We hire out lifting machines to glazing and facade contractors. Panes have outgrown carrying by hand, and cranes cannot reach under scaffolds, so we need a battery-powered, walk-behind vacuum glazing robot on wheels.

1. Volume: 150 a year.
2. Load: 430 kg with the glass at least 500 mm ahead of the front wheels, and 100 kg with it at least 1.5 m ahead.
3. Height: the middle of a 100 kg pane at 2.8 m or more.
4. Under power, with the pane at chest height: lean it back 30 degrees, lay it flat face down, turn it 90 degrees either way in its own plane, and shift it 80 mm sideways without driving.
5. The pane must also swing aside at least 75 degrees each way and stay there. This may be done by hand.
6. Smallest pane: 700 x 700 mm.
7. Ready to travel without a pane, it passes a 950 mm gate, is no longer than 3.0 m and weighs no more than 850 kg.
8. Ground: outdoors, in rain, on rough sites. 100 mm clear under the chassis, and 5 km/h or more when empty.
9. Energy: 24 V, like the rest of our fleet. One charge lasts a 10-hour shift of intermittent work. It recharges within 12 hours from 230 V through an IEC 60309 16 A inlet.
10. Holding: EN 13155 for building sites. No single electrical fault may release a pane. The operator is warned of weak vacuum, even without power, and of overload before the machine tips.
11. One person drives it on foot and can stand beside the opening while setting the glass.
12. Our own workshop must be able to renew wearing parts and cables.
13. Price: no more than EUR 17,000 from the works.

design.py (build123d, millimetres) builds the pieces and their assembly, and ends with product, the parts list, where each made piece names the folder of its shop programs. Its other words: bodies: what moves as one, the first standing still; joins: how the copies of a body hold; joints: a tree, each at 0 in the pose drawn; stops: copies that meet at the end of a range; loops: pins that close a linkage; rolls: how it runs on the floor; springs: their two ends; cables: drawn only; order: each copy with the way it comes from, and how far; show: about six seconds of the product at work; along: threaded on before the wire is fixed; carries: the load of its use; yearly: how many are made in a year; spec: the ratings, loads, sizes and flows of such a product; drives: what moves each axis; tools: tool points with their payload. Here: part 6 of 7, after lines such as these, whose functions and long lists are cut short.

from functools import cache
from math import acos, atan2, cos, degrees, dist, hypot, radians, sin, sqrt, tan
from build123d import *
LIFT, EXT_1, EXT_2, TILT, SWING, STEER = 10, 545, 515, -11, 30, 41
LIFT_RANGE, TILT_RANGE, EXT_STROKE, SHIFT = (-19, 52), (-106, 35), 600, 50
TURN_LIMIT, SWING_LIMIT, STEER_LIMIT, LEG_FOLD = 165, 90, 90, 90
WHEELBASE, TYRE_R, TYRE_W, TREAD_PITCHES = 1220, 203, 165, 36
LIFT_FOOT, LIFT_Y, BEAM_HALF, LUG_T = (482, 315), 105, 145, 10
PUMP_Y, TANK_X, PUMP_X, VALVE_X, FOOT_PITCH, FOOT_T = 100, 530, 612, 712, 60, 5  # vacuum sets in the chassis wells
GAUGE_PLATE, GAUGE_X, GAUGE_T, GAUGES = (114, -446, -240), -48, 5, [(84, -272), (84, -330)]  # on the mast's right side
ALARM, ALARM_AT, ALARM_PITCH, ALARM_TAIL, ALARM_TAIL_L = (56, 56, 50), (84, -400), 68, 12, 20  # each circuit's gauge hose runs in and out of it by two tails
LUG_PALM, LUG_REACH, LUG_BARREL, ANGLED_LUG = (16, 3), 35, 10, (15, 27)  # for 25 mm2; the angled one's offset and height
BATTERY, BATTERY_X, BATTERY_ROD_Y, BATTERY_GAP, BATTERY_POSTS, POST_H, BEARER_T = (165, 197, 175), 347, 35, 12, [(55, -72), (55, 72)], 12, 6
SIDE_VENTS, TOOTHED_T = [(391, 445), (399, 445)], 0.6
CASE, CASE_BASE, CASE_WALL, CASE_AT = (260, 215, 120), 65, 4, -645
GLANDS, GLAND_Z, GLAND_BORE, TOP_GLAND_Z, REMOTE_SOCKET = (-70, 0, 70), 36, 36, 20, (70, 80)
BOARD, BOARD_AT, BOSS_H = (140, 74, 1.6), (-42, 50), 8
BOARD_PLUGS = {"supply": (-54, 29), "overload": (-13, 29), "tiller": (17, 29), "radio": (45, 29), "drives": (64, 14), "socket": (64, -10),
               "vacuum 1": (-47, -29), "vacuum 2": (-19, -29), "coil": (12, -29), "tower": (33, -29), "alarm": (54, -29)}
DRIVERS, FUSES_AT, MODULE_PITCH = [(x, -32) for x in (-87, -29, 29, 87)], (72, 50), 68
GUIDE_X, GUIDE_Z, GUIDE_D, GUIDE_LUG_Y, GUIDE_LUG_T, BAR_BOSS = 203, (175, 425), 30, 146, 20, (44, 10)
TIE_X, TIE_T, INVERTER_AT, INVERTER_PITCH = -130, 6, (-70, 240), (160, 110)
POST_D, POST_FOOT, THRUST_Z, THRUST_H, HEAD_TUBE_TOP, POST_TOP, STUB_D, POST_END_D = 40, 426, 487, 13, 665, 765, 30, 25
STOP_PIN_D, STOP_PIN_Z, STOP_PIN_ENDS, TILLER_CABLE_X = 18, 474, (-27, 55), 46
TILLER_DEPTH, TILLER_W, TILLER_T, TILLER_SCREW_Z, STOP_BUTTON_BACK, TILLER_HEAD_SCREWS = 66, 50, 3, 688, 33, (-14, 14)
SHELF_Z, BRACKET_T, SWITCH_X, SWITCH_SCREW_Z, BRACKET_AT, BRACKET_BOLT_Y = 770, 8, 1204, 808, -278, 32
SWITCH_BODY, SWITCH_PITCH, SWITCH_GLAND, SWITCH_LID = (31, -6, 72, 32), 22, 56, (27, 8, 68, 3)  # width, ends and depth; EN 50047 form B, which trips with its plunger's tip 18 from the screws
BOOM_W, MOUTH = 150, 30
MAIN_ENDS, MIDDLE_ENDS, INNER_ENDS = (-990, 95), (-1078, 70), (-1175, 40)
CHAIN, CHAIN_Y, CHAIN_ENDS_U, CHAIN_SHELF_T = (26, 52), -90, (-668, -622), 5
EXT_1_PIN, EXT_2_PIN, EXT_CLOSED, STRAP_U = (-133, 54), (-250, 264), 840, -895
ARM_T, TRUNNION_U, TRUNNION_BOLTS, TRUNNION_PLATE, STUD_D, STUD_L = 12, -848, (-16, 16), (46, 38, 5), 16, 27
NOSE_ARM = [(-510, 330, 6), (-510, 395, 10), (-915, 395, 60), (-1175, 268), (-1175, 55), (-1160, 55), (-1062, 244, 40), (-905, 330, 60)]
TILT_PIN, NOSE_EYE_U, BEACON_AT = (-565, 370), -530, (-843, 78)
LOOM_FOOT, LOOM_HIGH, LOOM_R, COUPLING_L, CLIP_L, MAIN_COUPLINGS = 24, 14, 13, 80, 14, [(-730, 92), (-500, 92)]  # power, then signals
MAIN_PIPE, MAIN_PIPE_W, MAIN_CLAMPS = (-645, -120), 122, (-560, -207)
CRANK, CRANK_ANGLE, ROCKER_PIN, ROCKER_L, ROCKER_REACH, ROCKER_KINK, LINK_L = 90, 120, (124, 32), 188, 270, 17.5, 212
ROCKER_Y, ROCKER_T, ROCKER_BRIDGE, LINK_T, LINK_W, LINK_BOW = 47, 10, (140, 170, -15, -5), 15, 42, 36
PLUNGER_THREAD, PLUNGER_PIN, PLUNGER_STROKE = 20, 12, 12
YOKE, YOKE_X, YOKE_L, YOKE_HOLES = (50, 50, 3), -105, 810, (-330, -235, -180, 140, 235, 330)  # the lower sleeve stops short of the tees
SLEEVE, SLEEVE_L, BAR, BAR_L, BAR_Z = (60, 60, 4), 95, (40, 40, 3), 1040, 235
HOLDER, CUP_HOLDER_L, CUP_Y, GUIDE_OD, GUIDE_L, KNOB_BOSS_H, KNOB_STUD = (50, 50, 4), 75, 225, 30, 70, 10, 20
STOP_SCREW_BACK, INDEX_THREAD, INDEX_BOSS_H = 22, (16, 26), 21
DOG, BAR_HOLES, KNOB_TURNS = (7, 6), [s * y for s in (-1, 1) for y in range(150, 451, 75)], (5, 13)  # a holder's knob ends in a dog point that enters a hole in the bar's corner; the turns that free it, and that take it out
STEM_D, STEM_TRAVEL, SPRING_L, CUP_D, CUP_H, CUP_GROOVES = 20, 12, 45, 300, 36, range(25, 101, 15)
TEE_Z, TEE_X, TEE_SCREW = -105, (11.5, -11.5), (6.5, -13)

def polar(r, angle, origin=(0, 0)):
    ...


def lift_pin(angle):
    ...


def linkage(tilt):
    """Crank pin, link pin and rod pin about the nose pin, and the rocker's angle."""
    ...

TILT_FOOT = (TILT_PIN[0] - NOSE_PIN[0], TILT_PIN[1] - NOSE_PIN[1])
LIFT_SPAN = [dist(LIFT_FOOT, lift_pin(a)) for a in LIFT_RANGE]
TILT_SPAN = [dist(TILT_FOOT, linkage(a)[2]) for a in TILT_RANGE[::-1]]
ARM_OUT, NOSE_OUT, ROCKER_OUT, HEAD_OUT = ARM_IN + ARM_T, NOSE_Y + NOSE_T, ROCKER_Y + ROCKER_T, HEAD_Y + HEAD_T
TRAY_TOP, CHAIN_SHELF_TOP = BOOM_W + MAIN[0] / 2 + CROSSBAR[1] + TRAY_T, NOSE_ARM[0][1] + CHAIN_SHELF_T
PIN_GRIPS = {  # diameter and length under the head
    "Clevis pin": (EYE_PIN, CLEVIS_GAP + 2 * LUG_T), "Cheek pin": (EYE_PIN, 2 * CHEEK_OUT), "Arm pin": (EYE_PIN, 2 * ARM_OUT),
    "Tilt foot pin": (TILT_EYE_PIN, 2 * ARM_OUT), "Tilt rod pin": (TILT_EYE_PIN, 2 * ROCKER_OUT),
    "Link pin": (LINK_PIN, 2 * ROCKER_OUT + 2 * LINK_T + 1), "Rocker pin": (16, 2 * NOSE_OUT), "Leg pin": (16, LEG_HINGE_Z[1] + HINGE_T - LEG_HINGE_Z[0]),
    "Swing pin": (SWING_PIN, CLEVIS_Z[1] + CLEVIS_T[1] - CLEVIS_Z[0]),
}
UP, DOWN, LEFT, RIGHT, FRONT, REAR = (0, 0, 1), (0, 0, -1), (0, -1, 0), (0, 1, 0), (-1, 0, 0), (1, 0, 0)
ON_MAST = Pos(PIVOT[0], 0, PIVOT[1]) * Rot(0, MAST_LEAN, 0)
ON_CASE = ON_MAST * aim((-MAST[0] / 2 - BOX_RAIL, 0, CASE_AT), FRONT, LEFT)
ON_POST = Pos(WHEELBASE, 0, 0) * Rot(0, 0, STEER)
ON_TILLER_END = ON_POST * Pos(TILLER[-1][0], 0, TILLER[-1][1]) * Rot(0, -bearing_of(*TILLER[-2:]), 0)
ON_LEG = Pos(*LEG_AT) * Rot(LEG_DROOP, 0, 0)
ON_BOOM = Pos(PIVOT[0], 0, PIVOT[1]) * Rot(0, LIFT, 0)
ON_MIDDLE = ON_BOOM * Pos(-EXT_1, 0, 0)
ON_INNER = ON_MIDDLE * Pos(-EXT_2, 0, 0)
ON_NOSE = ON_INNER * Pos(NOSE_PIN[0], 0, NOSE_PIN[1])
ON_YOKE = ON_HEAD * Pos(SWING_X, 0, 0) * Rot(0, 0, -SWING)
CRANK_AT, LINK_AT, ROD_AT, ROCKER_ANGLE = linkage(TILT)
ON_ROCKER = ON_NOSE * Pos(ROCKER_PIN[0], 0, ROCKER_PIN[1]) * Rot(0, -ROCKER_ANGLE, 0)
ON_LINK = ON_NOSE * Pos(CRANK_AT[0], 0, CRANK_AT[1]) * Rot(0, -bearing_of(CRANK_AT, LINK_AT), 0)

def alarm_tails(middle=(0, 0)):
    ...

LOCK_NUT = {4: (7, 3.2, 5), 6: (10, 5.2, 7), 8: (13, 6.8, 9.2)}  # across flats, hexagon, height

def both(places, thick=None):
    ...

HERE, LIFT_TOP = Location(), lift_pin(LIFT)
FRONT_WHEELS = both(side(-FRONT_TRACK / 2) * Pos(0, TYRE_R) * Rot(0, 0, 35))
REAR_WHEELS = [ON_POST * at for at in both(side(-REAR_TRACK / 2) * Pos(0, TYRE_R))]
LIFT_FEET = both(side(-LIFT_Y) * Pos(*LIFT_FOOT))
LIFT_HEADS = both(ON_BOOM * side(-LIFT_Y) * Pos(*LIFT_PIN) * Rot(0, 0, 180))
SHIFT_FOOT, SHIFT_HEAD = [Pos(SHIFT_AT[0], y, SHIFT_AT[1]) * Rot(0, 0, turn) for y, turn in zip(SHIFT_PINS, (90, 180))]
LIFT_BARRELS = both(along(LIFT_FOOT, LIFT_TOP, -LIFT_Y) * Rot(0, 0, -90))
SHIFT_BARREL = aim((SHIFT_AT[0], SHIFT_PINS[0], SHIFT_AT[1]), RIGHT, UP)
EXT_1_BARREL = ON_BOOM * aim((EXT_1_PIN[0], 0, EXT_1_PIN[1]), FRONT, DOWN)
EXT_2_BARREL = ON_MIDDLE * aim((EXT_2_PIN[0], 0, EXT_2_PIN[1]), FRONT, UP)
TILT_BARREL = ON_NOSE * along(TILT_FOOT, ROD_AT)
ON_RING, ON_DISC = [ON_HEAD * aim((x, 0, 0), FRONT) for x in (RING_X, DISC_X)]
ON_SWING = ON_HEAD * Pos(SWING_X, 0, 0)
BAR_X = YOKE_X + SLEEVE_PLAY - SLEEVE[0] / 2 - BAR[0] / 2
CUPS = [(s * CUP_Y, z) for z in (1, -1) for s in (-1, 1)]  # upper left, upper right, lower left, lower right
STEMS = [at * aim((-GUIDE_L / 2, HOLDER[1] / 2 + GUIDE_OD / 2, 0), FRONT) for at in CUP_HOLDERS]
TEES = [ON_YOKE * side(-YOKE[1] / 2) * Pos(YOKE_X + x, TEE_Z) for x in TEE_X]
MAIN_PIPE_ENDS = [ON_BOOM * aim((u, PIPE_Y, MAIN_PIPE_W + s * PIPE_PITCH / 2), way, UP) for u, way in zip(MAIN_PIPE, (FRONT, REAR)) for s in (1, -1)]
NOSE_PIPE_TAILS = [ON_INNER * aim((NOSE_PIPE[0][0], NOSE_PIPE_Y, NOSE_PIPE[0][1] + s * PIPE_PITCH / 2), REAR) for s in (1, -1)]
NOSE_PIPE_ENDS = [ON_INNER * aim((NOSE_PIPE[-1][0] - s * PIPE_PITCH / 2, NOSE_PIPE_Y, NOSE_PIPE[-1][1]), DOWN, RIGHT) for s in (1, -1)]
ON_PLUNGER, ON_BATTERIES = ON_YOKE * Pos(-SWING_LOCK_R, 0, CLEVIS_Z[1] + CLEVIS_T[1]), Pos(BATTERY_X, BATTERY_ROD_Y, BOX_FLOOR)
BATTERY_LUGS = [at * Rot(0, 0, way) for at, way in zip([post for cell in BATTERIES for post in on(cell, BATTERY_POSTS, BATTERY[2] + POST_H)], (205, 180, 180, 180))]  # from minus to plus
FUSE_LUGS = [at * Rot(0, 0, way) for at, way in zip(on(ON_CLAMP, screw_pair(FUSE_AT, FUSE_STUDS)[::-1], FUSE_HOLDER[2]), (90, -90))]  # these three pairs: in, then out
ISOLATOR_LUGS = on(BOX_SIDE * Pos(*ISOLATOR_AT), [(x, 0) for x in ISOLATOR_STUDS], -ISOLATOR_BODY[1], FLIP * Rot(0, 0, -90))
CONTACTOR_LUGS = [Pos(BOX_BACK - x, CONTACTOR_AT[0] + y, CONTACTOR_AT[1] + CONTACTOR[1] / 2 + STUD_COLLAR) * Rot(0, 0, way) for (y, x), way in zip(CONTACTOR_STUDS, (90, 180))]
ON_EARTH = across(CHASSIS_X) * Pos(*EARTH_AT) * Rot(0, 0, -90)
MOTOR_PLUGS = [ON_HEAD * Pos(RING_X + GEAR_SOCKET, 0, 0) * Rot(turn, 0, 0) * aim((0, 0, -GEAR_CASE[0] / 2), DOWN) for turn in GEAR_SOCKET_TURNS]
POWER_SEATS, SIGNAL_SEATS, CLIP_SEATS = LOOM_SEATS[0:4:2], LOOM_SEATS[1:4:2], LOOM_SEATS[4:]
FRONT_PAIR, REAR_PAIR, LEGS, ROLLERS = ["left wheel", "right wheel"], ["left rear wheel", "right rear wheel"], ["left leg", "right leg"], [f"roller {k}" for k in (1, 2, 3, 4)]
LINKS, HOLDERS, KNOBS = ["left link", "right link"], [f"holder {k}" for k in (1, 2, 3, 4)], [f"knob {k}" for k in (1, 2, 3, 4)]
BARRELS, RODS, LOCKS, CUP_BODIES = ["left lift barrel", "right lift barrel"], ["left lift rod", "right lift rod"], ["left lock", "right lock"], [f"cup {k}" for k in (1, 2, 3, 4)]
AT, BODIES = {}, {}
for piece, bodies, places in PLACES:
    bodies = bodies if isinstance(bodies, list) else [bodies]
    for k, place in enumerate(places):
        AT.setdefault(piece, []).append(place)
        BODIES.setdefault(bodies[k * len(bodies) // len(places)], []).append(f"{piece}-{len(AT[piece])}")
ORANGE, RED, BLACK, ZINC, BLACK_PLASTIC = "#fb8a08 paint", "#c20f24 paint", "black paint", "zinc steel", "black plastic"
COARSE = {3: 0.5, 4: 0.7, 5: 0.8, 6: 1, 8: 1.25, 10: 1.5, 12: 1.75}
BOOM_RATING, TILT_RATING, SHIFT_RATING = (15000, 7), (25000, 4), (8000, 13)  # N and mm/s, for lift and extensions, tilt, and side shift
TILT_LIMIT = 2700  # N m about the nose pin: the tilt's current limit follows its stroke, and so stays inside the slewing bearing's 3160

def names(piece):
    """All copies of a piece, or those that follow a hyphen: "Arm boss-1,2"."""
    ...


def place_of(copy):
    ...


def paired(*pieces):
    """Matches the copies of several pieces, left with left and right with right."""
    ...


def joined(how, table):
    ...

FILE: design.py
WELDS = {  # MAG fillet welds
    "Spine": ["Bulkhead", "Mast", "Floor", "Lift beam"], "Side rail": ["Bulkhead", "Tail rail", "Floor", "Box bearer", "Upper leg hinge", "Lower leg hinge"],
    "Lower leg hinge": ["Leg stop"], "Steering post": ["Stop pin"],
    "Mast": ["Tail rail", "Mast cap", "Pivot boss", "Tail tube", "Mast spacer", "Box rail", "Duct block", "Gauge plate"],
    "Tail tube": ["Head tube", "Tail eye", "Steering stop", "Tail spacer"], "Lift beam": ["Beam cap", "Lift foot"],
    "Bulkhead": ["Guide lug", "Shift foot", "Box floor", "Box wall"], "Box floor": ["Box bearer", "Box wall", "Rod boss", "Battery rack"],
    "Bracket foot": ["Switch shelf", "Bracket stay"], "Switch post": ["Switch shelf", "Bracket stay"],
    "Left axle cheek": ["Carriage tie", "Axle pad-1", "Bar boss-1,2"], "Right axle cheek": ["Carriage tie", "Axle pad-2", "Shift lug", "Bar boss-3,4"], "Hood side": ["Hood", "Mudguard"],
    "Post flange": ["Steering post", "Steering leg"], "Steering leg": ["Rear axle"], "Tiller side": ["Tiller hub", "Tiller top", "Tiller bottom"],
    "Leg tube": ["Leg sleeve", "Leg quadrant", "Roller plate"], "Roller plate": ["Roller boss", "Roller strap"], "Pivot pin": ["Pin keeper"],
    "Main tube": ["Boom cap", "Boom eye", "Collar side", "Main collar plate", "Cheek packer", "Lift crossbar", "Lift gusset", "Tray bar", "Strap block", "Short standoff"],
    "Boom cheek": ["Cheek packer", "Cheek boss"], "Lift crossbar": ["Lift lug", "Lift gusset", "Chain tray"], "Lift lug-2,4": ["Lift gusset"], "Tray bar": ["Chain tray"],
    "Holder arm": ["Boom cheek-2", "Remote holder"], "Remote holder": ["Holder lip"],
    "Middle tube": ["Middle bracket", "Middle collar plate"], "Middle bracket": ["Arm boss-1,2"],
    "Inner tube": ["Tail block", "Nose wall", "Nose packer"], "Nose wall": ["Nose arm", "Nose cheek"], "Nose cheek": ["Bearing block"], "Nose arm": ["Nose packer", "Nose eye", "Arm boss-3,4", "Tilt foot boss"],
    "Nose arm-1": ["Long standoff", "Chain shelf"], "Nose arm-2": ["Beacon shelf"], "Rocker": ["Rocker hub", "Rocker bridge", "Rocker boss"],
    "Ring plate": ["Head side"], "Head side": ["Trunnion", "Head cover-1", "Head cover-2"], "Swing tongue": ["Rotor disc", "Swing quadrant"], "Yoke spine": ["Lower clevis plate", "Upper clevis plate"],
    "Spine sleeve": ["Crossbar", "Knob boss-1,2", "Plunger boss"], "Cup holder": ["Stem guide", "Knob boss-3,4,5,6"],
}
PRESS_FITS = {
    "Guide bush": ["Guide lug"], "Post bush": ["Head tube"], "Pivot bush": ["Pivot boss"], "Swing bush": ["Swing tongue"], "Post wiper": ["Head tube"],
    "Cap dowel": ["Bearing block"], "Tail pad-1,2,3,4": ["Middle tube"], "Tail pad-5,6,7,8": ["Tail block"],
    "Rear hub": ["Inner cup", "Outer cup", "Hub seal", "Hub cap"], "Leg bush": ["Leg sleeve"], "Rocker bush": ["Rocker hub"], "Link bush": ["Tilt link"],
    "Thrust race": ["Steering post"], "Cheek pin": ["Boom cheek-1"], "Arm pin-1": ["Middle bracket-1"], "Arm pin-2": ["Nose arm-1"],
    "Tilt foot pin": ["Nose arm-1"], "Tilt rod pin": ["Rocker-1"], "Rocker pin": ["Nose cheek-1"], "Swing pin": ["Upper clevis plate"], "Leg pin": ["Lower leg hinge"],
    "Clevis pin-1,2": ["Lift foot-1,3"], "Clevis pin-3": ["Shift foot-1"], "Clevis pin-4": ["Shift lug-1"], "Clevis pin-5,6": ["Lift lug-1,3"], "Spine plug": ["Yoke spine"], "Bar plug": ["Crossbar"],
}
FERRULES = {"Boom pipe": ["Pipe fitting-1,2", "Pipe fitting-3,4"], "Upper nose pipe": ["Pipe fitting-5", "Quick coupling-1"], "Lower nose pipe": ["Pipe fitting-6", "Quick coupling-2"]}
CLIPS = {"Stem circlip": ["Cup stem"], **{pin + " clip": [pin] for pin in PIN_GRIPS}}
PIPE_CLAMPS = {"Boom pipe": ["Clamp top-1", "Clamp top-2"], "Clamp top-3,4,5": ["Upper nose pipe", "Lower nose pipe"]}
GLUED = {"Lid gasket": ["Box lid"], "Battery packer-1,2": ["Bulkhead"], "Battery packer-3,4": ["Box wall"], "Way guard": ["Box floor"], "Cover guard-1": ["Left deck cover"], "Cover guard-2": ["Right deck cover"], "Pane plate": ["Main tube"]}
# Screws without a lock nut, but for the earth's, go in with thread locker, and the vacuum's threads with sealant; neither is listed as a join
JOINS = joined("weld", WELDS) + joined("press", PRESS_FITS) + joined("crimp", FERRULES) + joined("clamp", PIPE_CLAMPS) + joined("snap", CLIPS) + joined("glue", GLUED)
JOINS += joined("magnet", {"Remote magnet": ["Remote holder"]})  # the hand control is stowed in its holder


# ================================================================ joints
def spot(frame, x=0, y=0, z=0):
    return [round(v, 4) for v in (frame * Pos(x, y, z)).position]


def heading(frame, way=UP):
    return [round(v, 7) for v in (frame * Pos(*way)).position - frame.position]


def joint(name, kind, base, moves, frame, way=UP, limits=None, now=0, **more):
    limits = {"range": [round(end - now, 3) for end in limits]} if limits else {}
    return {"name": name, "type": kind, "on": base, "moves": moves, "at": spot(frame), "axis": heading(frame, way), **limits, **more}


def hinge(body, base, frame, way=UP):
    """A free hinge that is named after the body that it carries."""
    return joint(body, "hinge", base, body, frame, way)


def loop(bodies, frame, axis=RIGHT):
    return {"between": bodies, "at": spot(frame), "axis": list(axis)}


LEG_FRAMES, HOLDER_REACH = both(ON_LEG), BAR_L / 2 - STOP_SCREW_BACK - (LOCK_NUT[6][0] + CUP_HOLDER_L) / 2
JOINTS = [
    joint("side shift", "slide", "frame", "carriage", Pos(GUIDE_X, 0, GUIDE_Z[0]), RIGHT, (-SHIFT, SHIFT)),
    hinge("shift barrel", "frame", SHIFT_FOOT), joint("shift rod", "slide", "shift barrel", "shift rod", SHIFT_BARREL, UP, (-SHIFT, SHIFT)),
    *[hinge(wheel, "carriage", Pos(at.position), RIGHT) for wheel, at in zip(FRONT_PAIR, FRONT_WHEELS)],
    joint("steering", "hinge", "frame", "steering", Pos(WHEELBASE, 0, THRUST_Z), UP, (-STEER_LIMIT, STEER_LIMIT), STEER, holds_by="hand"),
    *[hinge(wheel, "steering", at, (0, 0, s)) for wheel, at, s in zip(REAR_PAIR, REAR_WHEELS, (-1, 1))],
    *[joint(lock, "slide", "frame", lock, at, UP, (0, PLUNGER_STROKE)) for lock, at in zip(LOCKS, AT["Lock pin"])],
    *[joint(leg, "hinge", "frame", leg, at, (0, 0, s), (0, LEG_FOLD), after={lock: PLUNGER_STROKE}, holds_by=[f"Lock pin-{k}", f"Leg quadrant-{k}"])
      for leg, lock, at, s, k in zip(LEGS, LOCKS, LEG_FRAMES, (1, -1), (1, 2))],
    *[hinge(roller, LEGS[k // 2], AT["Roller"][k]) for k, roller in enumerate(ROLLERS)],
    joint("lift", "hinge", "frame", "boom", ON_BOOM, RIGHT, LIFT_RANGE, LIFT),
    *[hinge(barrel, "frame", Pos(at.position), RIGHT) for barrel, at in zip(BARRELS, LIFT_FEET)],
    *[joint(rod, "slide", barrel, rod, at, UP, LIFT_SPAN, dist(LIFT_FOOT, LIFT_TOP)) for rod, barrel, at in zip(RODS, BARRELS, LIFT_BARRELS)],
    joint("first extension", "slide", "boom", "middle boom", ON_BOOM * Pos(MAIN_ENDS[0], 0, BOOM_W), FRONT, (0, EXT_STROKE), EXT_1),
    joint("second extension", "slide", "middle boom", "inner boom", ON_MIDDLE * Pos(MIDDLE_ENDS[0], 0, BOOM_W), FRONT, (0, EXT_STROKE), EXT_2),
    joint("first rod", "slide", "boom", "first rod", EXT_1_BARREL, UP, (0, EXT_STROKE), EXT_1),
    hinge("second barrel", "middle boom", ON_MIDDLE * Pos(TRUNNION_U, 0, EXT_2_PIN[1]), RIGHT),
    joint("second rod", "slide", "second barrel", "second rod", EXT_2_BARREL, UP, (0, EXT_STROKE), EXT_2),
    joint("tilt", "hinge", "inner boom", "head", ON_NOSE, RIGHT, TILT_RANGE, TILT),
    hinge("rocker", "inner boom", ON_ROCKER, RIGHT),
    *[hinge(link, "head", ON_LINK * Pos(0, s * (ROCKER_OUT + LINK_T / 2), 0), RIGHT) for link, s in zip(LINKS, (-1, 1))],
    hinge("tilt barrel", "inner boom", TILT_BARREL, RIGHT),
    joint("tilt rod", "slide", "tilt barrel", "tilt rod", TILT_BARREL, UP, TILT_SPAN, dist(TILT_FOOT, ROD_AT)),
    joint("rotation", "hinge", "head", "rotor", ON_DISC, UP, (-TURN_LIMIT, TURN_LIMIT)),
    # Swung right aside, 430 kg put 1180 N m on the rotation: it turns them within its current limit, and its lock holds 2.5 times as much
    joint("swing", "hinge", "rotor", "yoke", ON_SWING, DOWN, (-SWING_LIMIT, SWING_LIMIT), SWING, after={"swing lock": PLUNGER_STROKE}, holds_by=["Ring pin-1", "Swing quadrant-1"]),
    joint("swing lock", "slide", "yoke", "swing lock", ON_PLUNGER, UP, (0, PLUNGER_STROKE)),
    *[joint(holder, "slide", "yoke", holder, ON_YOKE * Pos(BAR_X, y, z * BAR_Z), (0, y / CUP_Y, 0), (CUP_D - CUP_Y, HOLDER_REACH), CUP_Y, after={knob: 360 * KNOB_TURNS[0]}, holds_by=grip)
      for holder, knob, (y, z), grip in zip(HOLDERS, KNOBS, CUPS, paired("Holder knob", "Crossbar"))],
    *[joint(knob, "screw", holder, knob, at, UP, (0, 360 * KNOB_TURNS[1]), pitch=COARSE[10], comes_out=True) for knob, holder, at in zip(KNOBS, HOLDERS, AT["Holder knob"])],
    *[joint(cup, "slide", holder, cup, at, DOWN, (0, STEM_TRAVEL)) for cup, holder, at in zip(CUP_BODIES, HOLDERS, STEMS)],
    joint("isolator", "hinge", "frame", "isolator key", AT["Isolator key"][0], UP, (0, 90), holds_by=["Isolator key-1", "Isolator-1"]),
]
LOOPS = [
    loop(["shift rod", "carriage"], SHIFT_HEAD, UP), loop(["first rod", "middle boom"], AT["First extension rod"][0]), loop(["second rod", "inner boom"], AT["Second extension rod"][0]),
    *[loop([rod, "boom"], at) for rod, at in zip(RODS, LIFT_HEADS)], loop(["tilt rod", "rocker"], AT["Tilt rod"][0]),
    *[loop([link, "rocker"], ON_LINK * Pos(LINK_L, s * (ROCKER_OUT + LINK_T / 2), 0)) for link, s in zip(LINKS, (-1, 1))],
]
RANGES = {j["name"]: j.get("range") for j in JOINTS}
END_STOPS = {  # what meets at the low and at the high end; an actuator's nut meets the ends of its bore
    "side shift": [("Bar boss-3", "Guide lug-3"), ("Bar boss-1", "Guide lug-1")],
    "steering": [("Stop pin-1", "Steering stop-1"), ("Stop pin-1", "Steering stop-2")],
    **dict.fromkeys(("first extension", "first rod"), [("First extension rod-1", "First extension tube-1")] * 2), "shift rod": [("Shift rod-1", "Shift tube-1")] * 2,
    **dict.fromkeys(("second extension", "second rod"), [("Second extension rod-1", "Second extension tube-1")] * 2),
    "swing lock": [("Ring pin-1", "Plunger body-1")] * 2, "tilt rod": [("Tilt rod-1", "Tilt tube-1")] * 2, "swing": [("Lower clevis plate-1", "Rotor disc-1")] * 2,
    **{rod: [pair] * 2 for rod, pair in zip(RODS, paired("Lift rod", "Lift tube"))}, **{leg: [pair] * 2 for leg, pair in zip(LEGS, paired("Leg tube", "Leg stop"))},
    **{lock: [pair] * 2 for lock, pair in zip(LOCKS, paired("Lock pin", "Lock body"))},
    **{holder: pairs for holder, *pairs in zip(HOLDERS, paired("Cup rubber", "Cup rubber-2,1,4,3"), paired("Cup holder", "Stop nut-1,2,3,4"))},
    **{cup: [(clip, guide), (stem, guide)] for cup, (clip, stem, guide) in zip(CUP_BODIES, paired("Stem circlip", "Cup stem", "Stem guide"))},
}
STOPS = [{"joint": name, "at": end, "between": list(pair)} for name, pairs in END_STOPS.items() for end, pair in zip(RANGES[name], pairs)]
SPRINGS = [{"copy": copy, "from": [holder, spot(at)], "to": [cup, spot(at, z=SPRING_L)]} for copy, holder, cup, at in zip(names("Cup spring"), HOLDERS, CUP_BODIES, STEMS)]


def lever(length, angle):
    """The lever arm in metres of an actuator whose length follows a joint's angle."""
    return abs(length(angle + 0.5) - length(angle - 0.5)) / radians(1) / 1000


def drive(name, by, rated, peak, speed):
    return {"joint": name, "by": by, "rated": round(rated), "peak": round(peak), "speed": round(speed, 1), "brake": True}


def actuator_drive(name, unit, rating, arm=None, count=1, limit=None):
    """Its current limit is its rated force, unless it has a lower one."""
    effort, speed = (count * rating[0] * arm, degrees(rating[1] / 1000 / arm)) if arm else rating
    effort = min(effort, limit or effort)
    return drive(name, [f"{unit} tube-1", f"{unit} rod-1"], effort, effort, speed)


LIFT_LEVER, TILT_LEVER = lever(lambda a: dist(LIFT_FOOT, lift_pin(a)), LIFT), lever(lambda a: dist(TILT_FOOT, linkage(a)[2]), TILT)
DRIVES = [  # 430 kg with both booms in ask at most 11.2 kN of each lift actuator, 20 kN of the tilt's (2050 N m), and 13 kN of an extension's, when the pane is swung right aside
    *[drive(wheel, ["Axle housing-1", hub], 82, 225, 470) for wheel, hub in zip(FRONT_PAIR, names("Axle hub"))],  # 1500 W at 6 km/h, less the gears' losses
    actuator_drive("side shift", "Shift", SHIFT_RATING),
    actuator_drive("lift", "Lift", BOOM_RATING, LIFT_LEVER, len(RODS)),
    actuator_drive("first extension", "First extension", BOOM_RATING),
    actuator_drive("second extension", "Second extension", BOOM_RATING),
    actuator_drive("tilt", "Tilt", TILT_RATING, TILT_LEVER, limit=TILT_LIMIT),
    drive("rotation", ["Gear motor-1", "Gear shaft-1"], 1090, 1330, 7.5),
]


# ================================================================ cables and hoses
# Rails, from two 12 V 50 Ah gel batteries in series; the charger takes 110 or 230 V from the inlet and feeds them 8 A by a 15 A fuse.
# The inlet's earth has its own screw in a bare spot of the bulkhead, between toothed washers.
#   24 V 175 A   main fuse, isolator and contactor (250 A) to the inverter and the fuse block, in 25 mm2
#   24 V 20 A    from the isolator, ahead of the contactor, by its own fuse to the logic board, so that the vacuum holds through a stop. Blade fuses on the board split it:
#                5 A for each vacuum circuit's pump and sensor, 2 A for the tower, 3 A for the hand controls, the stop loop and the valves, 2 A for the controller
#   3.3 V 1 A    on the logic board, for the controller and the CAN bus; it does not leave the board
# Traction motor 1500 W, 78 A, 215 A at its peak: the inverter (250 A), by the motor lead. Its spring brake (1 A) and encoder: the inverter, by the brake lead.
# Lift actuators, 2 x 12 A: driver 1, by the lift leads. First and second extension, 12 A each: driver 2, by the mast lead and the boom loom.
# Tilt 12 A and rotation 13 A, limited to 15: driver 3, by the boom loom. Side shift 12 A: driver 4, by the shift lead. All are self-locking, and have no electric brake.
# Each driver channel has its own 15 A blade fuse. Each actuator's Hall sensors and end switches, and the rotation's absolute encoder, return to their driver by a plug of their own.
# The boom loom is two leads with their own couplings: power, 6 cores (4 on the nose), and signals, 18 cores (14 on the nose).
# The contactor's coil (0.5 A): an output of the logic board, by the coil lead.
# Each vacuum circuit has one lead and one plug. Its sensor's 0 to 10 V reach the controller through 100 k, which bears a short to 24 V.
# Pumps (1.7 A): outputs of the logic board. The valve block's window switch lies beside that output, and runs the pump without the controller while the cups stand between -0.2 and -0.75 bar.
# Release valves (0.2 A, vent only under current): their plus comes from the stop loop through the radio's release relay or the wired remote's keys, their minus from an output of the board.
#   So it takes both to drop a pane; the controller watches the plus, and sounds the tower if it is live unasked.
# Signal tower, five outputs of the board, by the boom loom: green for safe to lift, red and blue for a circuit above -0.7 bar, amber for overload, and the sounder.
# Power-failure alarm: vacuum on either circuit's cups arms it, and an output of the board holds it quiet, by the alarm lead. Without a pane it draws nothing from its cell. Each circuit has a gauge.
# Overload switch: an input, by its own lead. Tiller head, radio and the wired remote's socket: CAN, each on its own plug; the drivers and the inverter: CAN, in a chain.
# The hand control works lift, extensions, tilt, rotation, side shift and vacuum through the radio; release takes two keys.
# The stop button, the radio's relay for the hand control's stop, and the socket or its cap lie in series with the contactor's coil: each cuts the inverter, all drivers and the release valves.
# The controller weighs the pane by the lift's current and keeps the booms inside the load chart; with a pane on the cups it limits travel to 1 km/h and braking to 0.5 m/s2.
SHEATH, PLUS, HOSE_D, HOSES = "black rubber", "red rubber", 12, ("#c8202c rubber", "#1450b4 rubber")


def run(body, frame, *points):
    return [[body, spot(frame, *point)] for point in points]


def fixed(*points):
    return run("frame", HERE, *points)


def cable(d, finish, *runs):
    return {"d": d, "finish": finish, "through": sum(runs, [])}

def gland(k, x, z):
    """From inside the control box down through one of its glands."""
    return run("frame", ON_CASE, *[(GLANDS[k] + x, y, GLAND_Z + z) for y in (-100, -125, -150)])


def board_plug(name, dx=0):
    x, y = BOARD_AT[0] + BOARD_PLUGS[name][0] + dx, BOARD_AT[1] + BOARD_PLUGS[name][1]
    return run("frame", ON_CASE, (x, y, CASE_WALL + BOSS_H + 10), (x, y - 4, 50))


def on_board(name, dx=0):
    """From a plug of the logic board over the drivers."""
    return board_plug(name, dx) + run("frame", ON_CASE, (BOARD_AT[0] + BOARD_PLUGS[name][0] + dx, -45, 62))


def into_driver(k, x):
    return run("frame", ON_CASE, (DRIVERS[k][0] + x, -6, 66), (DRIVERS[k][0] + x, -14, CASE_WALL + BOSS_H + 32))


def on_driver(k, x=0):
    return run("frame", ON_CASE, (DRIVERS[k][0] + x, -40, CASE_WALL + BOSS_H + 32), (DRIVERS[k][0] + x, -62, 49))


def actuator_leads(lead, body, barrel, y, *before):
    """The power lead runs to the plug at y; the signal lead goes with it, and parts from it in a bow to the other plug."""
    lead = lead + run(body, barrel, *before)
    return [cable(9, SHEATH, lead, run(body, barrel, (40, y, 300), (40, y, 268))), cable(6, SHEATH, lead[-1:], run(body, barrel, (46, 0, 326), (41, -y, 304), (40, -y, 268)))]


def up_the_mast(x, lane):
    """Between the mast and the counterweight, past the weight bar and up the side duct."""
    return run("frame", ON_MAST, (x, -57.5, -730), (x, -57.5, -600), (lane[0], -57.5, -490), (lane[0], -58, -452), (*lane, -395), (*lane, -290), (*lane, -150))


def round_the_pivot(dy, out):
    return run("frame", ON_MAST, (32 + out, -74 + dy, -110)) + run("boom", ON_BOOM, *[(u, -84 + dy, w) for u, w in [polar(r + out, a) for r, a in SLEEVE_PATH]], (-35, -78 + dy, MAIN_PIPE_W + out))


def through_the_chain(dy, out=0):
    y, low, high = CHAIN_Y + dy, TRAY_TOP + 3 + CHAIN[0] / 2, CHAIN_SHELF_TOP + 3 + CHAIN[0] / 2
    bow = [(CHAIN_BOW[0] + u, y, CHAIN_BOW[1] + w) for u, w in [polar(CHAIN_BOW[1] - low + out, a) for a in (-90, -45, 0, 45, 90)]]
    return (run("boom", ON_BOOM, (CHAIN_ENDS_U[0] - 18, y, low - out), (CHAIN_ENDS_U[0] + 24, y, low - out)) + run("middle boom", ON_MIDDLE, *bow, (-150, y, bow[-1][2] - 2), (-420, y, bow[-1][2] - 12))
            + run("inner boom", ON_INNER, (CHAIN_ENDS_U[1] + 90, y, high + out), (CHAIN_ENDS_U[1] - 18, y, high + out)))


SLEEVE_PATH, CHAIN_BOW = [(68, -25), (84, 25), (104, 65)], (-45, 312)  # radius and angle about the pivot; centre of the chain's bow on the middle boom
TERMINALS = [(TIE_X + TIE_T + 56, INVERTER_AT[0] + 24 * k, INVERTER_AT[1]) for k in range(-2, 3)]


def out_of_the_bay(x, *under):
    """Down between the battery and the edge of the cable way, then under the box's floor."""
    return fixed((x, -176, 285), (x, -175, 258), *under)


def along_the_loom(body, seat, *stations, aside=0):
    return run(body, seat, *[(x, aside, LOOM_HIGH) for x in stations])


def out_of(lug):
    return run("frame", lug, *[(LUG_REACH + x, 0, LUG_BARREL / 2) for x in (0, 12)])


def out_of_the_isolator(k):
    return run("frame", ISOLATOR_LUGS[k], *[(ANGLED_LUG[0], 0, ANGLED_LUG[1] + z) for z in (0, 25)])


def under_the_pipes(aside):
    """Along the main boom, and in past the lift actuator."""
    return run("boom", ON_BOOM, *[(u, y, w + aside) for u, y, w in ((-35, -80, 99), (-120, -79, 88), (-250, -78, 88), (-330, -66, 88), (-420, -65, 88))])


def round_the_front(out):
    """The bow from the main boom's side up to the drag chain."""
    return run("boom", ON_BOOM, (-800 - out / 2, -67, 91 - out), (-842 - out, -70, 116 - out / 2), (-862 - out, -74, 170), (-828 - out / 2, -76, 226 + out), (-765, -76, 241 + out))


def down_the_nose(aside):
    return along_the_loom("inner boom", CLIP_SEATS[0], -14, 0, 20, aside=aside) + along_the_loom("inner boom", CLIP_SEATS[1], -110, -30, 0, 30, aside=aside) + run("inner boom", ON_INNER, (-1130 + aside / 2, -67, 280 - aside))


def to_the_gear(k, out):
    return (run("inner boom", ON_INNER, (-1160 + out, -68, 240), (-1162 + out, -68, 130), (-1166 + out, -66, 40), (-1210 + out, -50, -32 - out), (-1290, -22 - 2 * out, -44 - out))
            + run("head", MOTOR_PLUGS[k], (110, 0, 34), (75, 0, 18), (50, 0, 16)))


def to_the_gauges(x):
    """Up between the mast and the right counterweight."""
    return fixed((826 + x / 2, 57.5, 300)) + run("frame", ON_MAST, (x, 57.5, -730), (x, 57.5, -600), (x, 57.5, -500))


def to_the_inverter(k, y, z):
    """Through the bulkhead and over the axle, with a bow for the side shift."""
    x, lane, high = TERMINALS[k]
    return fixed((285, y - 12, z + 12), (250, y, z), (205, y, z)) + run("carriage", HERE, (110, (y + lane) / 2 - 25, z + 10), (20, lane, high + 8), (x, lane, high))


def along_the_well(x, y, z):
    return fixed((x, y, z), (500, y, z), (600, y, z), (700, y * 0.9, z), (764, y * 0.5, z - 10))


POWER = [
    cable(10, PLUS, out_of(BATTERY_LUGS[1]), fixed((330, 11, 454), (320, BATTERY_ROD_Y, 454), (330, 59, 454)), out_of(BATTERY_LUGS[2])[::-1]),
    cable(10, PLUS, out_of(BATTERY_LUGS[3]), fixed((312, 194, 457), (294, 140, 462)), out_of(FUSE_LUGS[0])[::-1]),
    cable(10, PLUS, out_of(FUSE_LUGS[1]), out_of_the_isolator(0)[::-1]),
    cable(10, PLUS, out_of_the_isolator(1), fixed((324, -118, 459), (351, -103, 466), (378, -116, 470)), out_of(CONTACTOR_LUGS[0])[::-1]),
    cable(10, PLUS, out_of(CONTACTOR_LUGS[1]), fixed((341, -212, 453), (330, -208, 420), (320, -200, 388), (298, -182, 340)), out_of_the_bay(292, (295, -154, 240), (296, -136, 229)), to_the_inverter(0, -110, 210)),
    cable(10, SHEATH, out_of(BATTERY_LUGS[0]), fixed((338, -176, 443), (322, -178, 408), (308, -177, 355)), out_of_the_bay(303, (307, -152, 240), (304, -124, 228)), to_the_inverter(1, -96, 214)),
    cable(8, SHEATH, fixed((302, -262, 345), (302, -240, 345), (302, -220, 345), (311, -202, 345), (333, -194, 345))),
    cable(3, "#9ab41e rubber", fixed((308, -262, 345), (308, -240, 345), (308, -219, 345), (304, -208, 362), (284, -212, 392), (266, -196, 412), (260, -176, 424), (259, -170, 440)), run("frame", ON_EARTH, (15, 0, TOOTHED_T + 2.4))),
    cable(5, PLUS, fixed((358, -228, 399), (356, -234, 450), (338, -222, 480), (308, -170, 480), (304, -90, 477), (306, -26, 470))),
    cable(5, SHEATH, fixed((360, -182, 399), (362, -180, 436), (380, -172, 453), (400, -150, 454))),
    cable(5, PLUS, fixed((320, -204, 434), (329, -188, 440), (327, -160, 443), (320, -90, 448), (318, -24, 456), (311, -2, 456))),
    cable(12, SHEATH, fixed((412, -227, 469), (380, -228, 469), (346, -226, 452), (334, -222, 420), (324, -211, 392), (318, -192, 368), (315, -178, 325)), out_of_the_bay(314, (330, -154, 241), (380, -146, 226), (430, -146, 219)),
          along_the_well(470, -146, 218),
          fixed((786, -54, 248), (772, -20, 300)), gland(1, 7, -7)[::-1], run("frame", ON_CASE, (10, -50, 54), (40, 0, 52), (60, 30, 42))),
    cable(7, SHEATH, fixed((275, -2, 454), (269, -8, 454), (268, -30, 453), (271, -120, 447), (276, -174, 443), (280, -184, 400), (285, -197, 340), (310, -194, 312)), out_of_the_bay(324, (346, -154, 244), (400, -137, 227), (440, -136, 222)), along_the_well(475, -134, 221),
          fixed((777, -54, 250), (766, -12, 300)), gland(1, -8, 8)[::-1], on_board("supply")[::-1]),
    *[cable(6, SHEATH, run("frame", ON_CASE, (FUSES_AT[0] + 14 * k - 21, FUSES_AT[1] - 10, CASE_WALL + BOSS_H + 30), (FUSES_AT[0] + 14 * k - 25, 28, 70)), into_driver(k, 16)) for k in range(len(DRIVERS))],
    cable(14, SHEATH, run("carriage", HERE, TERMINALS[3], (-70, -49, 300), (-70, -52, 350), (-66, -54, 384), (-48, -55, 410), (-22, -55, 422))),
    cable(6, SHEATH, run("carriage", HERE, (-81, -135, 288), (-76, -140, 320), (-66, -138, 345), (-48, -134, 352))),
]
TO_THE_SWITCH = fixed((1054, -58, 650), (1080, -58, 742), (1124, -56, 786), (1182, -50, 790), (1212, -49, 814), (1219, -49, 848), (1220, -40, 863), (WHEELBASE, -SWITCH_BODY[0] / 2 - 12, SWITCH_SCREW_Z + SWITCH_GLAND))
SIGNALS = [
    cable(4, SHEATH, board_plug("drives"), run("frame", ON_CASE, (-60, 10, 62)), into_driver(0, -16)),
    *[cable(4, SHEATH, into_driver(k, -8)[::-1], into_driver(k + 1, -16)) for k in range(len(DRIVERS) - 1)],
    cable(5, SHEATH, board_plug("socket"), run("frame", ON_CASE, (44, 60, 84), (*REMOTE_SOCKET, 100), (*REMOTE_SOCKET, CASE[2] - CASE_WALL))),
    cable(5, SHEATH, on_board("alarm"), gland(0, 0, -9), fixed((790, 62, 312)), to_the_gauges(-14), run("frame", ON_MAST, (-16, 60, -466), (-18, 66, -446), (-18, 66, ALARM_AT[1] - ALARM[1] / 2))),
    cable(4, SHEATH, on_board("tower"), on_driver(2)[:1]),
    cable(5, SHEATH, on_board("coil"), gland(1, -12, -1), fixed((764, -18, 300), (772, -54, 254)), along_the_well(475, -126, 222)[::-1],
          out_of_the_bay(329, (348, -160, 249), (394, -132, 234), (440, -128, 223))[::-1], fixed((328, -186, 340), (327, -189, 398), (345, -189, 412), (372, -190, 420))),
    cable(6, SHEATH, on_driver(3, -12), run("frame", ON_CASE, (20, -82, 40)), gland(1, -6, -9), fixed((774, -24, 298), (778, -58, 250), (752, -62, 218), (600, -62, 218), (400, -62, 216), (300, -84, 214), (250, -92, 198), (205, -88, 204)),
          run("carriage", HERE, (130, -24, 214), (40, 14, 246), (-35, 2, 266), (-81, -20, 270))),
    *actuator_leads(on_driver(0, 8) + gland(0, 7, 6) + fixed((740, 52, 318), (680, 30, 330), (610, 48, 430)), BARRELS[1], LIFT_BARRELS[1], 15, (-10, 62, 290), (14, 44, 340)),
    *actuator_leads(on_driver(0, -8) + run("frame", ON_CASE, (-20, -82, 46)) + gland(1, 6, 8) + fixed((735, -10, 316), (670, -30, 335), (610, -52, 430)), BARRELS[0], LIFT_BARRELS[0], 15, (-10, 62, 290), (14, 44, 340)),
    *actuator_leads(on_driver(3) + gland(2, 10, 5) + fixed((768, -66, 290), (772, -60, 244), (740, -62, 208), (600, -57, 204), (400, -57, 202), (300, -76, 200), (250, -104, 197), (212, -98, 204), (194, -56, 216), (200, 30, 250),
                                                           (200, 124, 302), (180, 162, 312)), "frame", SHIFT_BARREL, 15),
    cable(7, SHEATH, on_board("vacuum 1"), gland(0, -8, 5), fixed((772, 64, 290), (774, 60, 244), (752, 72, 214), (722, 92, 206), (706, 90, 202))),
    cable(7, SHEATH, on_board("vacuum 2"), run("frame", ON_CASE, (40, -82, 50)), gland(2, -10, 8), fixed((780, -58, 290), (784, -56, 244), (760, -80, 212), (724, -104, 208), (706, -110, 202))),
    *[cable(6, SHEATH, fixed((VALVE_X - 20, y - 16, 160), (668, y - 36, 172), (610, y - 34, 168), (590, y - 22, 164))) for y in (-PUMP_Y, PUMP_Y)],
    cable(5, SHEATH, on_board("radio"), run("frame", ON_CASE, (36, -84, 46)), gland(2, 0, 13), fixed((752, -72, 300), (728, -80, 258), (702, -86, 246))),
    cable(6, SHEATH, on_board("overload"), run("frame", ON_CASE, (44, -86, 40)), gland(2, 0, 4), fixed((790, -60, 312), (830, -57, 290), (890, -57, 310), (950, -57, 400), (1022, -56, 540)), TO_THE_SWITCH),
    cable(10, SHEATH, on_board("tiller"), run("frame", ON_CASE, (48, -88, 34)), gland(2, 8, -8), fixed((790, -59, 306), (830, -57, 278), (900, -57, 300), (965, -57, 400), (1042, -55, 540), (1092, -54, 650), (1135, -58, 686), (1195, -66, 664)),
          run("steering", ON_POST, (20, -54, 651), (40, -18, 652), (TILLER_CABLE_X, 0, 669), (58, 4, 692), (100, 2, 704), (150, 0, 730), (195, 0, 820), (228, 0, 915), (280, 0, 978)), run("steering", ON_TILLER_END, (-52, 0, -12), (-20, 0, -10))),
    cable(5, SHEATH, run("steering", ON_TILLER_END, (-20, 0, -22), (-30, 0, -16), (-STOP_BUTTON_BACK, 0, -3))),
    *actuator_leads(on_driver(1)[:1] + run("frame", ON_CASE, (-26, 10, 52), (-4, 76, 34), (0, 102, TOP_GLAND_Z), (0, 130, TOP_GLAND_Z))
                    + run("frame", ON_MAST, (-93, 0, -497), (-75, 0, -479), (-72, 0, -420), (-72, 0, -160), (-72, 12, -96), (-74, 32, -26)),  # up between the boom's cheeks, with slack for the full lift
                    "boom", EXT_1_BARREL, -15, (30, -46, -4), (36, -46, 90), (92, -46, 230), (104, -44, 298), (94, -40, 330), (70, -29, 342), (48, -19, 330)),
]
SMALL_CHAIN = run("boom", ON_BOOM, (-760, -58, 241), (-700, -50, 240)) + run("middle boom", ON_MIDDLE, (-130, -52, 242), (-84, -52, 280), (-130, -52, 318), (-300, -52, 318), (-520, -52, 316))
COUPLING_END = COUPLING_L / 2
BOOM_LOOM = [  # couplings at each end of the drag chain part it, so that the booms are wired on the bench and the chain's leads can be renewed; power first, then signals
    cable(10, SHEATH, on_driver(2), gland(2, -8, -6), fixed((782, -62, 314), (815, -57.5, 296)), up_the_mast(-10, (33, -60)), round_the_pivot(7, -5)[:-1], under_the_pipes(-5),
          run("boom", ON_BOOM, (-462, -63, 71), (-540, -66, 70), (-600, -71, 79), (-655, -66, 91)), along_the_loom("boom", POWER_SEATS[0], COUPLING_END)),
    cable(8, SHEATH, on_driver(2, 10), gland(2, -12, 2), fixed((778, -60, 322), (812, -57.5, 310)), up_the_mast(-22, (35, -76)), round_the_pivot(7, 5)[:-1], under_the_pipes(5), along_the_loom("boom", SIGNAL_SEATS[0], COUPLING_END)),
    cable(10, SHEATH, along_the_loom("boom", POWER_SEATS[0], -COUPLING_END), round_the_front(-5), through_the_chain(15, -5), run("inner boom", ON_INNER, (-672, -71, 362)), along_the_loom("inner boom", POWER_SEATS[1], -COUPLING_END)),
    cable(8, SHEATH, along_the_loom("boom", SIGNAL_SEATS[0], -COUPLING_END), run("boom", ON_BOOM, (-570, -61, 88), (-620, -57, 76), (-690, -61, 70), (-765, -64, 71)), round_the_front(5)[:-1], through_the_chain(15, 5),
          run("inner boom", ON_INNER, (-700, -68, 411)), along_the_loom("inner boom", SIGNAL_SEATS[1], -COUPLING_END)),
    cable(9, SHEATH, along_the_loom("inner boom", POWER_SEATS[1], COUPLING_END, COUPLING_END + 60), down_the_nose(4.5), to_the_gear(0, 4.5)),
    cable(7, SHEATH, along_the_loom("inner boom", SIGNAL_SEATS[1], COUPLING_END, COUPLING_END + 12), down_the_nose(-4.5), to_the_gear(1, -4.5)),
    *actuator_leads(down_the_nose(0)[:3] + run("inner boom", ON_INNER, (-950, -66, 392), (-952, -50, 420)), "tilt barrel", TILT_BARREL, 15),
    cable(6, SHEATH, along_the_loom("inner boom", SIGNAL_SEATS[1], COUPLING_END), run("inner boom", ON_INNER, (-852, -58, 392), (-860, -56, 360), (-861, -56, 326), (-856, -30, 316), (-848, 30, 318), (-843, 70, 326), (*BEACON_AT, NOSE_ARM[1][1] - 24))),
    *actuator_leads(round_the_front(0)[3:4] + SMALL_CHAIN, "second barrel", EXT_2_BARREL, 15, (52, -52, 340), (50, -18, 355), (46, 8, 340)),
]
GUARDS = [  # the spiral sleeves round the pivot and along the booms, the drag chain, the small chain of the second extension, and the overload switch's conduit
    cable(34, BLACK_PLASTIC, run("frame", ON_MAST, (29, -68, -150)), round_the_pivot(0, 0)),
    cable(22, BLACK_PLASTIC, under_the_pipes(0)), cable(22, BLACK_PLASTIC, round_the_front(0)), cable(20, BLACK_PLASTIC, down_the_nose(0)),
    *[cable(CHAIN[0], BLACK_PLASTIC, through_the_chain(dy)) for dy in (-13, 0, 13)],
    cable(20, BLACK_PLASTIC, SMALL_CHAIN), cable(13, BLACK_PLASTIC, TO_THE_SWITCH),
]


def vacuum_circuit(k, y, lane, to_the_mast):
    """Pump, reservoir and valve block in one chassis well, then up the machine to a tee."""
    colour, s, tee = HOSES[k], 1 - 2 * k, YOKE_X + TEE_X[k]
    return [
        cable(8, colour, fixed((PUMP_X + 37, y + 12, 212), (668, y + 12, 220), (690, y + 14, 196), (VALVE_X - 12, y + 14, 168))),
        cable(8, colour, fixed((TANK_X + 4, y, 172), (552, y + 8, 180), (590, y + 34, 184), (660, y + 36, 166), (VALVE_X - 20, y + 18, 150))),
        cable(HOSE_D, colour, fixed((VALVE_X + 20, y * 0.9, 152), *to_the_mast), up_the_mast(-34 - 13 * k, lane), round_the_pivot(-6, 7 * s), run("boom", MAIN_PIPE_ENDS[2 + k], (0, 0, 44))),
        cable(HOSE_D, colour, run("boom", MAIN_PIPE_ENDS[k], (0, 0, 44)), run("boom", ON_BOOM, (-735, -78, 126 + 10 * s), (-800 + 10 * s, -90, 152 + 4 * s), (-808 + 10 * s, -98, 205 - 4 * s), (-750, -94 - 6 * s, 238)),
              through_the_chain(-6 - 7 * s), run("inner boom", NOSE_PIPE_TAILS[k], (0, 0, 44))),
        cable(HOSE_D, colour, run("inner boom", NOSE_PIPE_ENDS[k], (0, 0, 84), (0, 0, 130)), run("yoke", ON_YOKE, (25 - 20 * k, 20 + 14 * k, -270 - 14 * k), (-40 - 20 * k, -60, -325 - 8 * k), (tee + 44, -190, -290),
                                                                                                  (tee + 50, -222, -180), (tee + 16, -160, TEE_Z + 10)), run("yoke", TEES[k], (0, 6, 90), (0, 6, 52))),
    ]


def cup_hose(k, cup, end, *points):
    elbow = AT["Hose elbow"][cup]
    return cable(HOSE_D, HOSES[k], run("yoke", TEES[k], (0, 44 * end, 16), (0, 75 * end, 27)), run("yoke", ON_YOKE, *points), run(CUP_BODIES[cup], elbow, (76, 0, 16), (48, 0, 16)))


def gauge_hoses(k, *from_the_valve):
    """From the cups' side of the valve block through the alarm to the gauge."""
    (y, z), (lane, low), (_, high), face = GAUGES[k], *alarm_tails(ALARM_AT)[2 * k:2 * k + 2], GAUGE_X + GAUGE_T
    return [cable(6, HOSES[k], fixed(*from_the_valve), to_the_gauges(-28 - 14 * k), run("frame", ON_MAST, (-58 - 10 * k, 62, -470), (-92, lane - 4, -446), (-90, lane, low - 4), (face - ALARM_TAIL_L, lane, low))),
            cable(6, HOSES[k], run("frame", ON_MAST, (face - ALARM_TAIL_L, lane, high), (-92, lane, high + 4), (-116 + 12 * k, lane, z - 32), (-94, y, z - 2), (face - 26, y, z)))]


VACUUM = [  # each circuit holds a diagonal pair of cups; at the alarm's -0.7 bar one pair alone holds 4.4 kN, so above 220 kg a building site asks for a sling as well
    *vacuum_circuit(0, -PUMP_Y, (18, -76), [(765, -72, 172), (790, -59, 225), (818, -57.5, 290)]),
    *vacuum_circuit(1, PUMP_Y, (16, -60), [(762, 70, 180), (776, 56, 232), (788, 5, 262), (798, -46, 286), (822, -57.5, 330)]),
    *gauge_hoses(0, (VALVE_X + 20, -84, 162), (762, -66, 190), (778, -57, 236), (800, -10, 248), (803, 46, 268)),
    *gauge_hoses(1, (VALVE_X + 20, 84, 162), (762, 64, 196), (780, 58, 244)),
    cup_hose(0, 0, 1, (-96, -48, 100), (-98, -50, 250), (-96, -66, 370), (-95, -140, 438), (-95, -208, 408)),
    cup_hose(0, 3, -1, (-100, -52, -260), (-84, -84, -350), (-62, -10, -434), (-70, 110, -448), (-90, 205, -405)),
    cup_hose(1, 1, 1, (-114, -80, 90), (-108, -135, 230), (-96, -112, 360), (-90, -10, 432), (-92, 130, 430), (-95, 208, 388)),
    cup_hose(1, 2, -1, (-116, -46, -270), (-112, -40, -380), (-102, -100, -460), (-96, -185, -450)),
]
CABLES = POWER + SIGNALS + BOOM_LOOM + GUARDS + VACUUM

# ================================================================ order of assembly
OWN, UNDER, OUTWARD = "along its own z", "against its own z", "away from the middle plane"


def way_of(copy, way):
    at = place_of(copy)
    if way == OUTWARD:
        return list(LEFT if at.position.Y < 0 else RIGHT)
    return heading(at, UP if way == OWN else DOWN) if way in (OWN, UNDER) else list(way)


def put(pieces, way=OWN, travel=60):
    """One step for each copy; pieces that are joined by + are one bought unit and go in together."""
    return [{"put": row, "from": way_of(row[0], way), "travel": travel} for unit in pieces.split(", ") for row in paired(*unit.split(" + "))]


def group(name, first, steps, way, travel):
    """Built aside on its first copy, then put in."""
    return [{"group": name, "steps": [{"put": names(first)}, *steps]}, {"put": ["@" + name], "from": list(way), "travel": travel}]


def pinned(pin):
    name, hyphen, which = pin.partition("-")
    return put(pin, OWN, PIN_GRIPS[name][1] + 10) + put(f"{name} shim{hyphen}{which}, {name} clip{hyphen}{which}", OWN, 10)


BOOM_UP, BOOM_DOWN, BOOM_OUT, BOOM_BACK = (heading(ON_BOOM, way) for way in (UP, DOWN, FRONT, REAR))
MAST_FRONT, YOKE_FRONT = heading(ON_MAST, FRONT), heading(ON_YOKE, FRONT)
CHASSIS = [
    {"put": ["Spine-1"]}, *put("Bulkhead", FRONT), *put("Mast", REAR), *put("Side rail", OUTWARD), *put("Tail rail", UP, 110), *put("Floor", DOWN), *put("Mast cap"), *put("Pivot boss", LEFT, 110),
    *put("Tail tube, Tail eye", REAR), *put("Head tube", DOWN, 180), *put("Steering stop", OUTWARD), *put("Mast spacer, Tail spacer", OUTWARD, 160),
    *put("Lift beam, Lift foot, Box bearer", UP), *put("Beam cap", OUTWARD), *put("Guide lug, Shift foot", FRONT),
    *put("Lower leg hinge, Leg stop, Upper leg hinge", OUTWARD),
    *group("box floor", "Box floor", put("Rod boss") + put("Battery rack", UP), UP, 60), *put("Box wall", UP, 260), *put("Box rail, Duct block-3,4,5,6", MAST_FRONT), *put("Duct block-1,2", LEFT),
    *put("Gauge plate", RIGHT), *put("Guide bush, Pivot bush", OUTWARD, 30), *put("Post bush", UNDER), *put("Post wiper, Grease nipple", OWN, 20),
]


def rear_wheel(k):
    hub = put(f"Inner cone-{k} + Inner cup-{k}, Hub seal-{k}", UNDER, 30)
    return [*group(f"hub {k}", f"Rear hub-{k}", hub, heading(REAR_WHEELS[k - 1]), 80), *put(f"Hub shim-{k}, Outer cone-{k} + Outer cup-{k}", UNDER, 45), *put(f"Axle washer-{k}, Axle end bolt-{k}, Hub cap-{k}")]


STEERING = [
    *group("steering post", "Steering post", [*put("Post flange, Steering leg", DOWN), *put("Rear axle", OWN, 160), *put("Stop pin", OWN, 70), *put("Thrust race + Thrust balls + Thrust washer", UP, 290)], DOWN, 290),
    *rear_wheel(1), *rear_wheel(2), *put("Tyre-3,4 + Rim-3,4", OWN, 130), *put("Wheel washer-9,10,11,12,13,14,15,16, Wheel bolt", OWN, 100),
    *group("tiller", "Tiller hub", [
        *put("Tiller side-1"), *put("Tiller top, Tiller bottom, Tiller side-2", UNDER), *put("Stop button"), *put("Tiller grommet", DOWN, 10),
        {"put": ["Stop button nut-1"], "path": [heading(ON_TILLER_END, (0, 0, -36)), heading(ON_TILLER_END, (70, 0, 0))]},
        {"put": [copy for piece in ("Tiller head", "Tiller grips", "Throttle", "Belly button") for copy in names(piece)], "from": heading(ON_TILLER_END, REAR), "travel": 40},
        *put("Tiller head screw")], UP, 110),
    *put("Tiller screw"),
    *group("switch bracket", "Bracket foot", [*put("Switch shelf, Bracket stay", REAR), *put("Switch post", UP)], REAR, 60), *put("Bracket bolt"),
    *group("switch tappet", "Switch bolt", put("Switch nut", DOWN, 30), UP, 130), *put("Overload switch + Switch lid, Switch screw", REAR),
]
ELECTRICS = [
    *put("Grommet", FRONT, 30), *put("Way guard, Inlet base + Inlet body, Inlet screw, Inlet gland"), *put("Charger, Contactor", UP, 240),
    *put("Charger screw, Contactor screw, Earth washer-1, Earth lug, Earth washer-2, Earth screw"), *put("Isolator + Isolator key, Panel screw"),
    *put("Angled lug, Cable lug-2, Terminal nut-1,2,4, Battery packer", OWN, 30), *put("Battery rod, Battery", UP, 240),
    *put("Battery clamp, Battery nut, Main fuse, Fuse screw, Cable lug-3,4,5,6,7,8, Terminal bolt, Cable lug-1, Terminal nut-3,5,6"), *group("lid", "Box lid", put("Lid gasket", DOWN), UP, 40), *put("Lid knob"),
    *[{"put": [tank], "path": [[200, 0, 0], [0, 0, 120]]} for tank in names("Vacuum tank")], *put("Vacuum pump, Valve block, Foot screw", UP, 120),
    *put("Case base, Case washer, Case screw, Logic board, Board screw, Motor driver, Fuse block, Module screw, Case lid, Case lid screw", OWN, 70),
    *put("Side duct", LEFT), *put("Front duct", MAST_FRONT), *put("Duct screw"), *put("Vacuum gauge, Gauge nut, Alarm, Alarm screw", OWN, 30),
]
FRONT_AXLE = [
    *put("Shift drive + Shift tube + Shift rod", FRONT, 100), *pinned("Clevis pin-3"),
    *group("carriage", "Carriage tie", [*put("Left axle cheek, Right axle cheek", OUTWARD), *put("Axle pad", UP), *put("Bar boss, Shift lug, Inverter, Inverter screw", REAR)], FRONT, 150),
    *put("Guide bar", LEFT, 480), *put("Bar screw"), *pinned("Clevis pin-4"),
    {"put": ["Axle housing-1", "Traction motor-1", "Motor brake-1", *names("Axle hub")], "from": list(DOWN), "travel": 320}, *put("Axle bolt"),
    *group("hood", "Hood", put("Hood side, Mudguard", OUTWARD), UP, 380), *put("Hood screw"), *put("Tyre-1,2 + Rim-1,2", OWN, 200), *put("Wheel washer-1,2,3,4,5,6,7,8, Wheel nut", OWN, 100),
]


def support_leg(k):
    up, out = heading(LEG_FRAMES[k - 1]), heading(AT["Leg tube"][k - 1])
    fork = put(f"Roller boss-{k}") + put(f"Roller strap-{k}", UP)
    steps = [*put(f"Leg sleeve-{k}, Leg quadrant-{k}", up), *group(f"roller fork {k}", f"Roller plate-{k}", fork, out, 60), *put(f"Leg bush-{2 * k - 1},{2 * k}", OWN, 30)]
    rollers = put(f"Roller-{2 * k - 1}", OWN, 40) + put(f"Roller-{2 * k}", UNDER, 40)
    return [*group(f"leg {k}", f"Leg tube-{k}", steps, out, 110), *pinned(f"Leg pin-{k}"), *group(f"rollers {k}", f"Roller sleeve-{k}", rollers, DOWN, 100), *put(f"Roller bolt-{k}", OWN, 100),
            *put(f"Lock body-{k} + Lock pin-{k}", OWN, 25), *put(f"Lock flag-{k}, Flag screw-{k}", REAR, 30)]


def flat_pads(*which):
    """Each is slid into the mouth with its shims, until its rib meets the end of the slot."""
    return [step for k in which for step in group(f"flat pad {k}", f"Flat pad-{k}", put(f"Pad shim-{k}", OWN, 10), BOOM_OUT, 90)]


NOSE = [
    *put("Tail block", BOOM_BACK), *put("Nose wall", BOOM_OUT), *put("Nose packer, Nose arm", OUTWARD), *put("Nose cheek", BOOM_OUT), *put("Bearing block, Beacon shelf, Chain shelf, Long standoff", OUTWARD),
    *put("Nose eye, Arm boss-3,4, Tilt foot boss", BOOM_UP, 130), *put("Tail pad-5,6,7,8", OWN, 10),
]
